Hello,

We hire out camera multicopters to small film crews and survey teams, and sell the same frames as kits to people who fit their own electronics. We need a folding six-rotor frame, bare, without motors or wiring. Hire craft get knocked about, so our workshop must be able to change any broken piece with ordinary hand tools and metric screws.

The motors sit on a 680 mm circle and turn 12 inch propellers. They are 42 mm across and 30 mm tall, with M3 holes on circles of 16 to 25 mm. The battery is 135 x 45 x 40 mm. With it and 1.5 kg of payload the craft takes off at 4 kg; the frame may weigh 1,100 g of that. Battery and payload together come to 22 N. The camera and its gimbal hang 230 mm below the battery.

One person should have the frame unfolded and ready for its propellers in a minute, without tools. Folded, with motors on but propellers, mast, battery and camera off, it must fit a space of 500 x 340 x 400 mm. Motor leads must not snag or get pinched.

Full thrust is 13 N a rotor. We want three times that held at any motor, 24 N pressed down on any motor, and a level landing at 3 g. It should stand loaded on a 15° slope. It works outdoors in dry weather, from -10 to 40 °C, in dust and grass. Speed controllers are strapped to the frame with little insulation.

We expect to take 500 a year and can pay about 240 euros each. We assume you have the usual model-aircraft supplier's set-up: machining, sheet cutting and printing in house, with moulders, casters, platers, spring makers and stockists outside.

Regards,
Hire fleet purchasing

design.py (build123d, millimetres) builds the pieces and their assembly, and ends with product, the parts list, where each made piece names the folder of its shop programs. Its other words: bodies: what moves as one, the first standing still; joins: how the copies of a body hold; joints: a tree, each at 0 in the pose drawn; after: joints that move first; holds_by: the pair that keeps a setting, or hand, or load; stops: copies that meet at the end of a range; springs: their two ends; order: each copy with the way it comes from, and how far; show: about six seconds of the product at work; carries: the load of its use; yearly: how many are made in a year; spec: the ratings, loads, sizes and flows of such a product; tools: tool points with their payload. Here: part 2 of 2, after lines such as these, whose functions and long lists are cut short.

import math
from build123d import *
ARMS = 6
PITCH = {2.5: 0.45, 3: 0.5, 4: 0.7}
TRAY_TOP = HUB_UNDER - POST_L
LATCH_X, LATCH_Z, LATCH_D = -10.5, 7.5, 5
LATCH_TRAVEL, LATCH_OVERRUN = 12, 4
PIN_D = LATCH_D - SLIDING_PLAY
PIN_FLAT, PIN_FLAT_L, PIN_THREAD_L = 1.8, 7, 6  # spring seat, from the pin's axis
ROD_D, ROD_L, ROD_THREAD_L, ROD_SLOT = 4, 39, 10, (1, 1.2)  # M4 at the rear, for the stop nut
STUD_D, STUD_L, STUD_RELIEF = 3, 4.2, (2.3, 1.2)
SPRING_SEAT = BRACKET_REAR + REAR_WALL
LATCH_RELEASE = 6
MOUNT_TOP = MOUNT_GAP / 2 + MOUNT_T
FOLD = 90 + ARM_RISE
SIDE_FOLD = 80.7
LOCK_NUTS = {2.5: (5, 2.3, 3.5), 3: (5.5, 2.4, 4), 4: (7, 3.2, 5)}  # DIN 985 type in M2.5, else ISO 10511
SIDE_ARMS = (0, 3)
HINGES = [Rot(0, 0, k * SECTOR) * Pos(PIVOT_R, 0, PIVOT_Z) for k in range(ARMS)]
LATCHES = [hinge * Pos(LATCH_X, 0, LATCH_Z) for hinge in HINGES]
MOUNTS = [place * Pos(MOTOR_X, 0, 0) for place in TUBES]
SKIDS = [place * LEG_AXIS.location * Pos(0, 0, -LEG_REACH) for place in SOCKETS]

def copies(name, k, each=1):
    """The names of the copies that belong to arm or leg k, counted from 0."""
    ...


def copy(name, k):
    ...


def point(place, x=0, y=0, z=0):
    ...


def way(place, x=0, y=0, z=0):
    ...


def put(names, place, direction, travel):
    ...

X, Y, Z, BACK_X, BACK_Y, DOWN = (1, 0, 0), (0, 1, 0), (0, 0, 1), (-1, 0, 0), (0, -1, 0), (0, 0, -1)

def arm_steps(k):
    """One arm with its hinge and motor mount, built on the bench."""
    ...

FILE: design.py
def leg_steps(k):
    """One leg with its tee and skid, built on the bench."""
    skid, halves, foams, caps = SKIDS[k], copies("Tee half", k, 2), copies("Foam sleeve", k, 2), copies("End cap", k, 2)
    return {"group": f"leg {k + 1}", "steps": [
        {"put": [halves[1]]},
        put(copies("Skid tube", k), skid, X, 20), put(copies("Leg tube", k), skid, X, 25), put(halves[0], skid, X, 20),
        put(copies("Ear screw", k, 2) + copies("Tee screw", k), skid, X, 35), put(copies("Tee nut", k, 3), skid, BACK_X, 15),
        put(foams[0], skid, Y, 110), put(foams[1], skid, BACK_Y, 110), put(caps[0], skid, Y, 20), put(caps[1], skid, BACK_Y, 20)]}


def mounting_steps(k):
    """One arm onto the bottom plate; a side arm shares its screws with a leg socket."""
    arm = put(f"@arm {k + 1}", HUB, Z, 30)
    if k in SIDE_ARMS:
        leg = SIDE_ARMS.index(k)
        return [arm, put(copies("Leg socket", leg), HUB, DOWN, 20), put(copies("Flange screw", leg, 4), HUB, DOWN, 40)]
    return [arm, put(copies("Hub screw", k - sum(side < k for side in SIDE_ARMS), 4), HUB, DOWN, 12)]


def thread(male, d, start, end):
    return {"male": male, "d": d, "pitch": PITCH[d], "from": start, "to": end}


def latches(travel):
    return {f"latch {k + 1}": travel for k in range(ARMS)}


FOLDS = [SIDE_FOLD if k in SIDE_ARMS else FOLD for k in range(ARMS)]
HUB = Location()
CARBON = {"material": "phenolic laminate", "finish": "#2e2e30 plastic"}
NYLON = {"material": "PA6-GF30", "finish": "#222224 plastic"}
BLACK_ANODISED = {"material": "aluminium 6061-T6", "finish": "black anodised"}
BRASS = {"material": "brass C360", "finish": "brass"}
BLACKENED = {"finish": "blackened steel"}
BRIGHT = {"finish": "stainless steel"}
SMALL_NUT = {"bought": "DIN985 M2.5 nylon-insert lock nut", "material": "mild steel S235", "grams": 0.3, **BLACKENED,
             "threads": [thread(False, 2.5, [0, 0, 0], [0, 0, LOCK_NUTS[2.5][1]])]}

# The frame is sold without motors, controllers, battery or wiring: it has no drive, supply rail or cable.
# The buyer screws each motor to its upper plate before that goes on the arm; the pegs bring the mount back level.
# Its leads, three of 18 AWG, run through the arm tube, under the tube's pin, over the sleeve's lip, under the pivot and through the bracket's rear wall
# into the hub. They lie on the inside of the fold, where they slacken into a free bend of 7 mm radius or more, clear of post, latch and spring.
# Screws through nylon are drawn until the halves meet, 0.25 N m; the others to 0.4 N m. Pivot, latch slots and tail are greased; the pivot screw gets thread lock.
product = {
    "name": "ZD680 folding hexacopter frame",
    "yearly": 500,
    "pieces": {
        "Top plate": {"folder": "top_plate", **CARBON},
        "Bottom plate": {"folder": "bottom_plate", **CARBON},
        "Side panel": {"folder": "side_panel", **CARBON},
        "Battery tray": {"folder": "battery_tray", **CARBON},
        "Motor plate": {"folder": "motor_plate", **CARBON},
        "Arm tube": {"folder": "arm_tube", **CARBON},
        "Leg tube": {"folder": "leg_tube", **CARBON},
        "Skid tube": {"folder": "skid_tube", **BLACK_ANODISED},
        "Tray post": {"folder": "tray_post", **BLACK_ANODISED},
        "Hinge bracket": {"folder": "hinge_bracket", **BLACK_ANODISED},
        "Tube sleeve": {"folder": "tube_sleeve", **BLACK_ANODISED},
        "Pivot post": {"folder": "pivot_post", **BRASS},
        "Latch pin": {"folder": "latch_pin", **BRASS, "threads": [thread(False, STUD_D, [-PIN_FLAT, 0, 0], [PIN_D / 2, 0, 0])]},
        "Guide rod": {"folder": "guide_rod", **BRASS, "threads": [thread(True, STUD_D, [0, 0, -STUD_RELIEF[1]], [0, 0, -STUD_L]),
                                                                   thread(True, ROD_D, [0, 0, ROD_L - ROD_THREAD_L], [0, 0, ROD_L])]},
        "Knob": {"folder": "knob", "material": "aluminium 6061-T6", "finish": "red anodised"},
        "Latch spring": {"folder": "latch_spring", "material": "spring steel", "finish": "blackened steel"},
        "Clamp half": {"folder": "clamp_half", **NYLON},
        "Leg socket": {"folder": "leg_socket", **BLACK_ANODISED},
        "Tee half": {"folder": "tee_half", **NYLON},
        "Foam sleeve": {"folder": "foam_sleeve", "material": "foam", "finish": "black foam"},
        "End cap": {"bought": "soft round end cap, 9.5 bore, for 10 mm tube", "material": "rubber", "finish": "black rubber", "grams": 0.8},
        "Thrust washer": {"bought": "nylon shim washer 5.1 x 7 x 0.8", "material": "PA6", "finish": "black plastic", "grams": 0.02},
        "Stop buffer": {"bought": "polyurethane buffer washer 4 x 8 x 4, 90 Shore A", "material": "TPU", "finish": "black rubber", "grams": 0.2},
        "Arm pin": {"bought": "ISO8752 2x18 spring pin", "material": "spring steel", "grams": 0.25, **BLACKENED},
        "Hub screw": {"bought": "ISO4762 M2.5x6", **BLACKENED},
        "Knob screw": {"bought": "ISO4762 M2.5x8", **BLACKENED},
        "Lug screw": {"bought": "ISO4762 M2.5x8", **BLACKENED},
        "Post screw": {"bought": "ISO4762 M3x6", **BLACKENED},
        "Flange screw": {"bought": "ISO4762 M2.5x10", **BLACKENED},
        "Cross bolt": {"bought": "ISO4762 M3x25", **BLACKENED},
        "Pivot screw": {"bought": "ISO7045 M3x6", **BRIGHT},
        "Mount screw": {"bought": "ISO7380 M2.5x30", **BLACKENED},
        "Ear screw": {"bought": "ISO7380 M2.5x14", **BRIGHT},
        "Tee screw": {"bought": "ISO7380 M2.5x18", **BRIGHT},
        "Mount nut": SMALL_NUT,
        "Tee nut": SMALL_NUT,
        "Leg nut": {"bought": "ISO10511 M3", **BLACKENED},
        "Stop nut": {"bought": "ISO10511 M4", **BLACKENED},
    },
    "bodies": {
        "hub": ["Bottom plate-1"],
        **{f"arm {k + 1}": [name for piece, each in (("Tube sleeve", 1), ("Thrust washer", 2), ("Lug screw", 1), ("Arm tube", 1), ("Arm pin", 1), ("Motor plate", 2),
                                                    ("Clamp half", 4), ("Mount screw", 4), ("Mount nut", 4)) for name in copies(piece, k, each)] for k in range(ARMS)},
        **{f"slider {k + 1}": [name for piece, each in (("Latch pin", 1), ("Guide rod", 1), ("Stop buffer", 1), ("Stop nut", 1), ("Knob", 2), ("Knob screw", 2))
                               for name in copies(piece, k, each)] for k in range(ARMS)},
    },
    "joins": [
        *[[name, copy("Tube sleeve", k), "press"] for k in range(ARMS) for name in copies("Thrust washer", k, 2) + copies("Arm pin", k)],
        *[[copy("Tube sleeve", k), copy("Arm tube", k), "clamp"] for k in range(ARMS)],
        *[[half, copy("Arm tube", k), "clamp"] for k in range(ARMS) for half in copies("Clamp half", k, 4)],
        *[[half, copy(held, k), "clamp"] for k in range(2) for half in copies("Tee half", k, 2) for held in ("Leg tube", "Skid tube")],
        *[[name, copy("Skid tube", k), "press"] for k in range(2) for name in copies("Foam sleeve", k, 2) + copies("End cap", k, 2)],
    ],
    "joints": [
        # As the arm is raised, the sinking tail cams the pin back until it snaps over the tip
        *[{"name": f"latch {k + 1}", "type": "slide", "on": "hub", "moves": f"slider {k + 1}", "at": point(LATCHES[k]), "axis": way(HINGES[k], -1),
           "range": [0, LATCH_TRAVEL]} for k in range(ARMS)],
        # The latch holds the raised arm only; one hand lifts and lowers the arm while the other draws the knobs, and a folded arm hangs by its weight
        *[{"name": f"fold {k + 1}", "type": "hinge", "on": "hub", "moves": f"arm {k + 1}", "at": point(HINGES[k]), "axis": way(HINGES[k], 0, 1),
           "range": [0, FOLDS[k]], "after": {f"latch {k + 1}": LATCH_RELEASE}, "holds_by": [copy("Latch pin", k), copy("Tube sleeve", k)]} for k in range(ARMS)],
    ],
    "stops": [
        *[{"joint": f"latch {k + 1}", "at": LATCH_TRAVEL, "between": [copy("Latch pin", k), copy("Hinge bracket", k)]} for k in range(ARMS)],
        *[{"joint": f"latch {k + 1}", "at": 0, "between": [copy("Stop buffer", k), copy("Hinge bracket", k)]} for k in range(ARMS)],
        *[{"joint": f"fold {k + 1}", "at": 0, "between": [copy("Tube sleeve", k), copy("Hinge bracket", k)]} for k in range(ARMS)],
        *[{"joint": f"fold {k + 1}", "at": FOLDS[k], "between": [copy("Tube sleeve", k), "Bottom plate-1"] if k not in SIDE_ARMS else
           [copies("Motor plate", k, 2)[0], copy("Leg tube", SIDE_ARMS.index(k))]} for k in range(ARMS)],
    ],
    "springs": [{"copy": copy("Latch spring", k), "from": ["hub", point(HINGES[k], SPRING_SEAT, 0, LATCH_Z)],
                 "to": [f"slider {k + 1}", point(LATCHES[k], -PIN_FLAT)]} for k in range(ARMS)],
    "order": [
        *[step for k in range(ARMS) for step in arm_steps(k)],
        *[leg_steps(k) for k in range(2)],
        {"put": ["Bottom plate-1"]},
        # The posts go on before the arms, whose guide rods reach over their screws
        put(copies("Tray post", 0, 4), HUB, DOWN, 20),
        put(copies("Post screw", 0, 4), HUB, Z, 35),
        *[step for k in range(ARMS) for step in mounting_steps(k)],
        put("Battery tray-1", HUB, DOWN, 20),
        put(copies("Post screw", 1, 4), HUB, DOWN, 15),
        put(copies("Side panel", 0, ARMS), HUB, Z, 35),
        put("Top plate-1", HUB, Z, 30),
        put([name for k in range(ARMS) for name in copies("Hub screw", ARMS - len(SIDE_ARMS) + k, 4)], HUB, Z, 15),
        # The legs go on last: they stand in a straight driver's way under the side hinges
        *[step for k in range(2) for step in (put(f"@leg {k + 1}", SKIDS[k], DOWN, 35), put(copies("Cross bolt", k), SKIDS[k], BACK_Y, 40),
                                              put(copy("Leg nut", k), SKIDS[k], Y, 15))],
    ],
    "show": [
        {"move": latches(LATCH_RELEASE + 2), "seconds": 0.6},
        {"move": {f"fold {k + 1}": FOLDS[k] for k in range(ARMS)}, "seconds": 2.2},
        {"move": {f"fold {k + 1}": 0 for k in range(ARMS)}, "seconds": 2.6},
        {"move": latches(0), "seconds": 0.6},
    ],
    "tools": [{"on": "Battery tray-1", "at": [0, 0, TRAY_TOP], "payload_kg": 1.5}],
    "carries": [{"on": ["Battery tray-1"], "newtons": 22}],
    "spec": {
        "grams": 992,
        "size": [732, None, None],
        "loads": [
            # At 4 kg all up a propeller's full thrust is 13 N, twice its share of the weight. Three times that is 9 N m against the pads;
            # downward the latch holds 5.4 N m. The six arms are alike
            *[{"on": "Motor plate-2", "newtons": newtons, "way": way(MOUNTS[0], 0, 0, sense), "at": point(MOUNTS[0], 0, 0, MOUNT_TOP)}
              for newtons, sense in ((39, 1), (24, -1))],
            # One leg's share of the whole 4 kg in a landing at 3 g, on a skid that slides
            {"on": "Skid tube-1", "newtons": 59, "way": list(Z), "at": point(SKIDS[0])},
            # Battery and payload in a landing at 3 g
            {"on": "Battery tray-1", "newtons": 66, "way": list(DOWN), "at": [0, 0, TRAY_TOP]},
        ],
    },
}
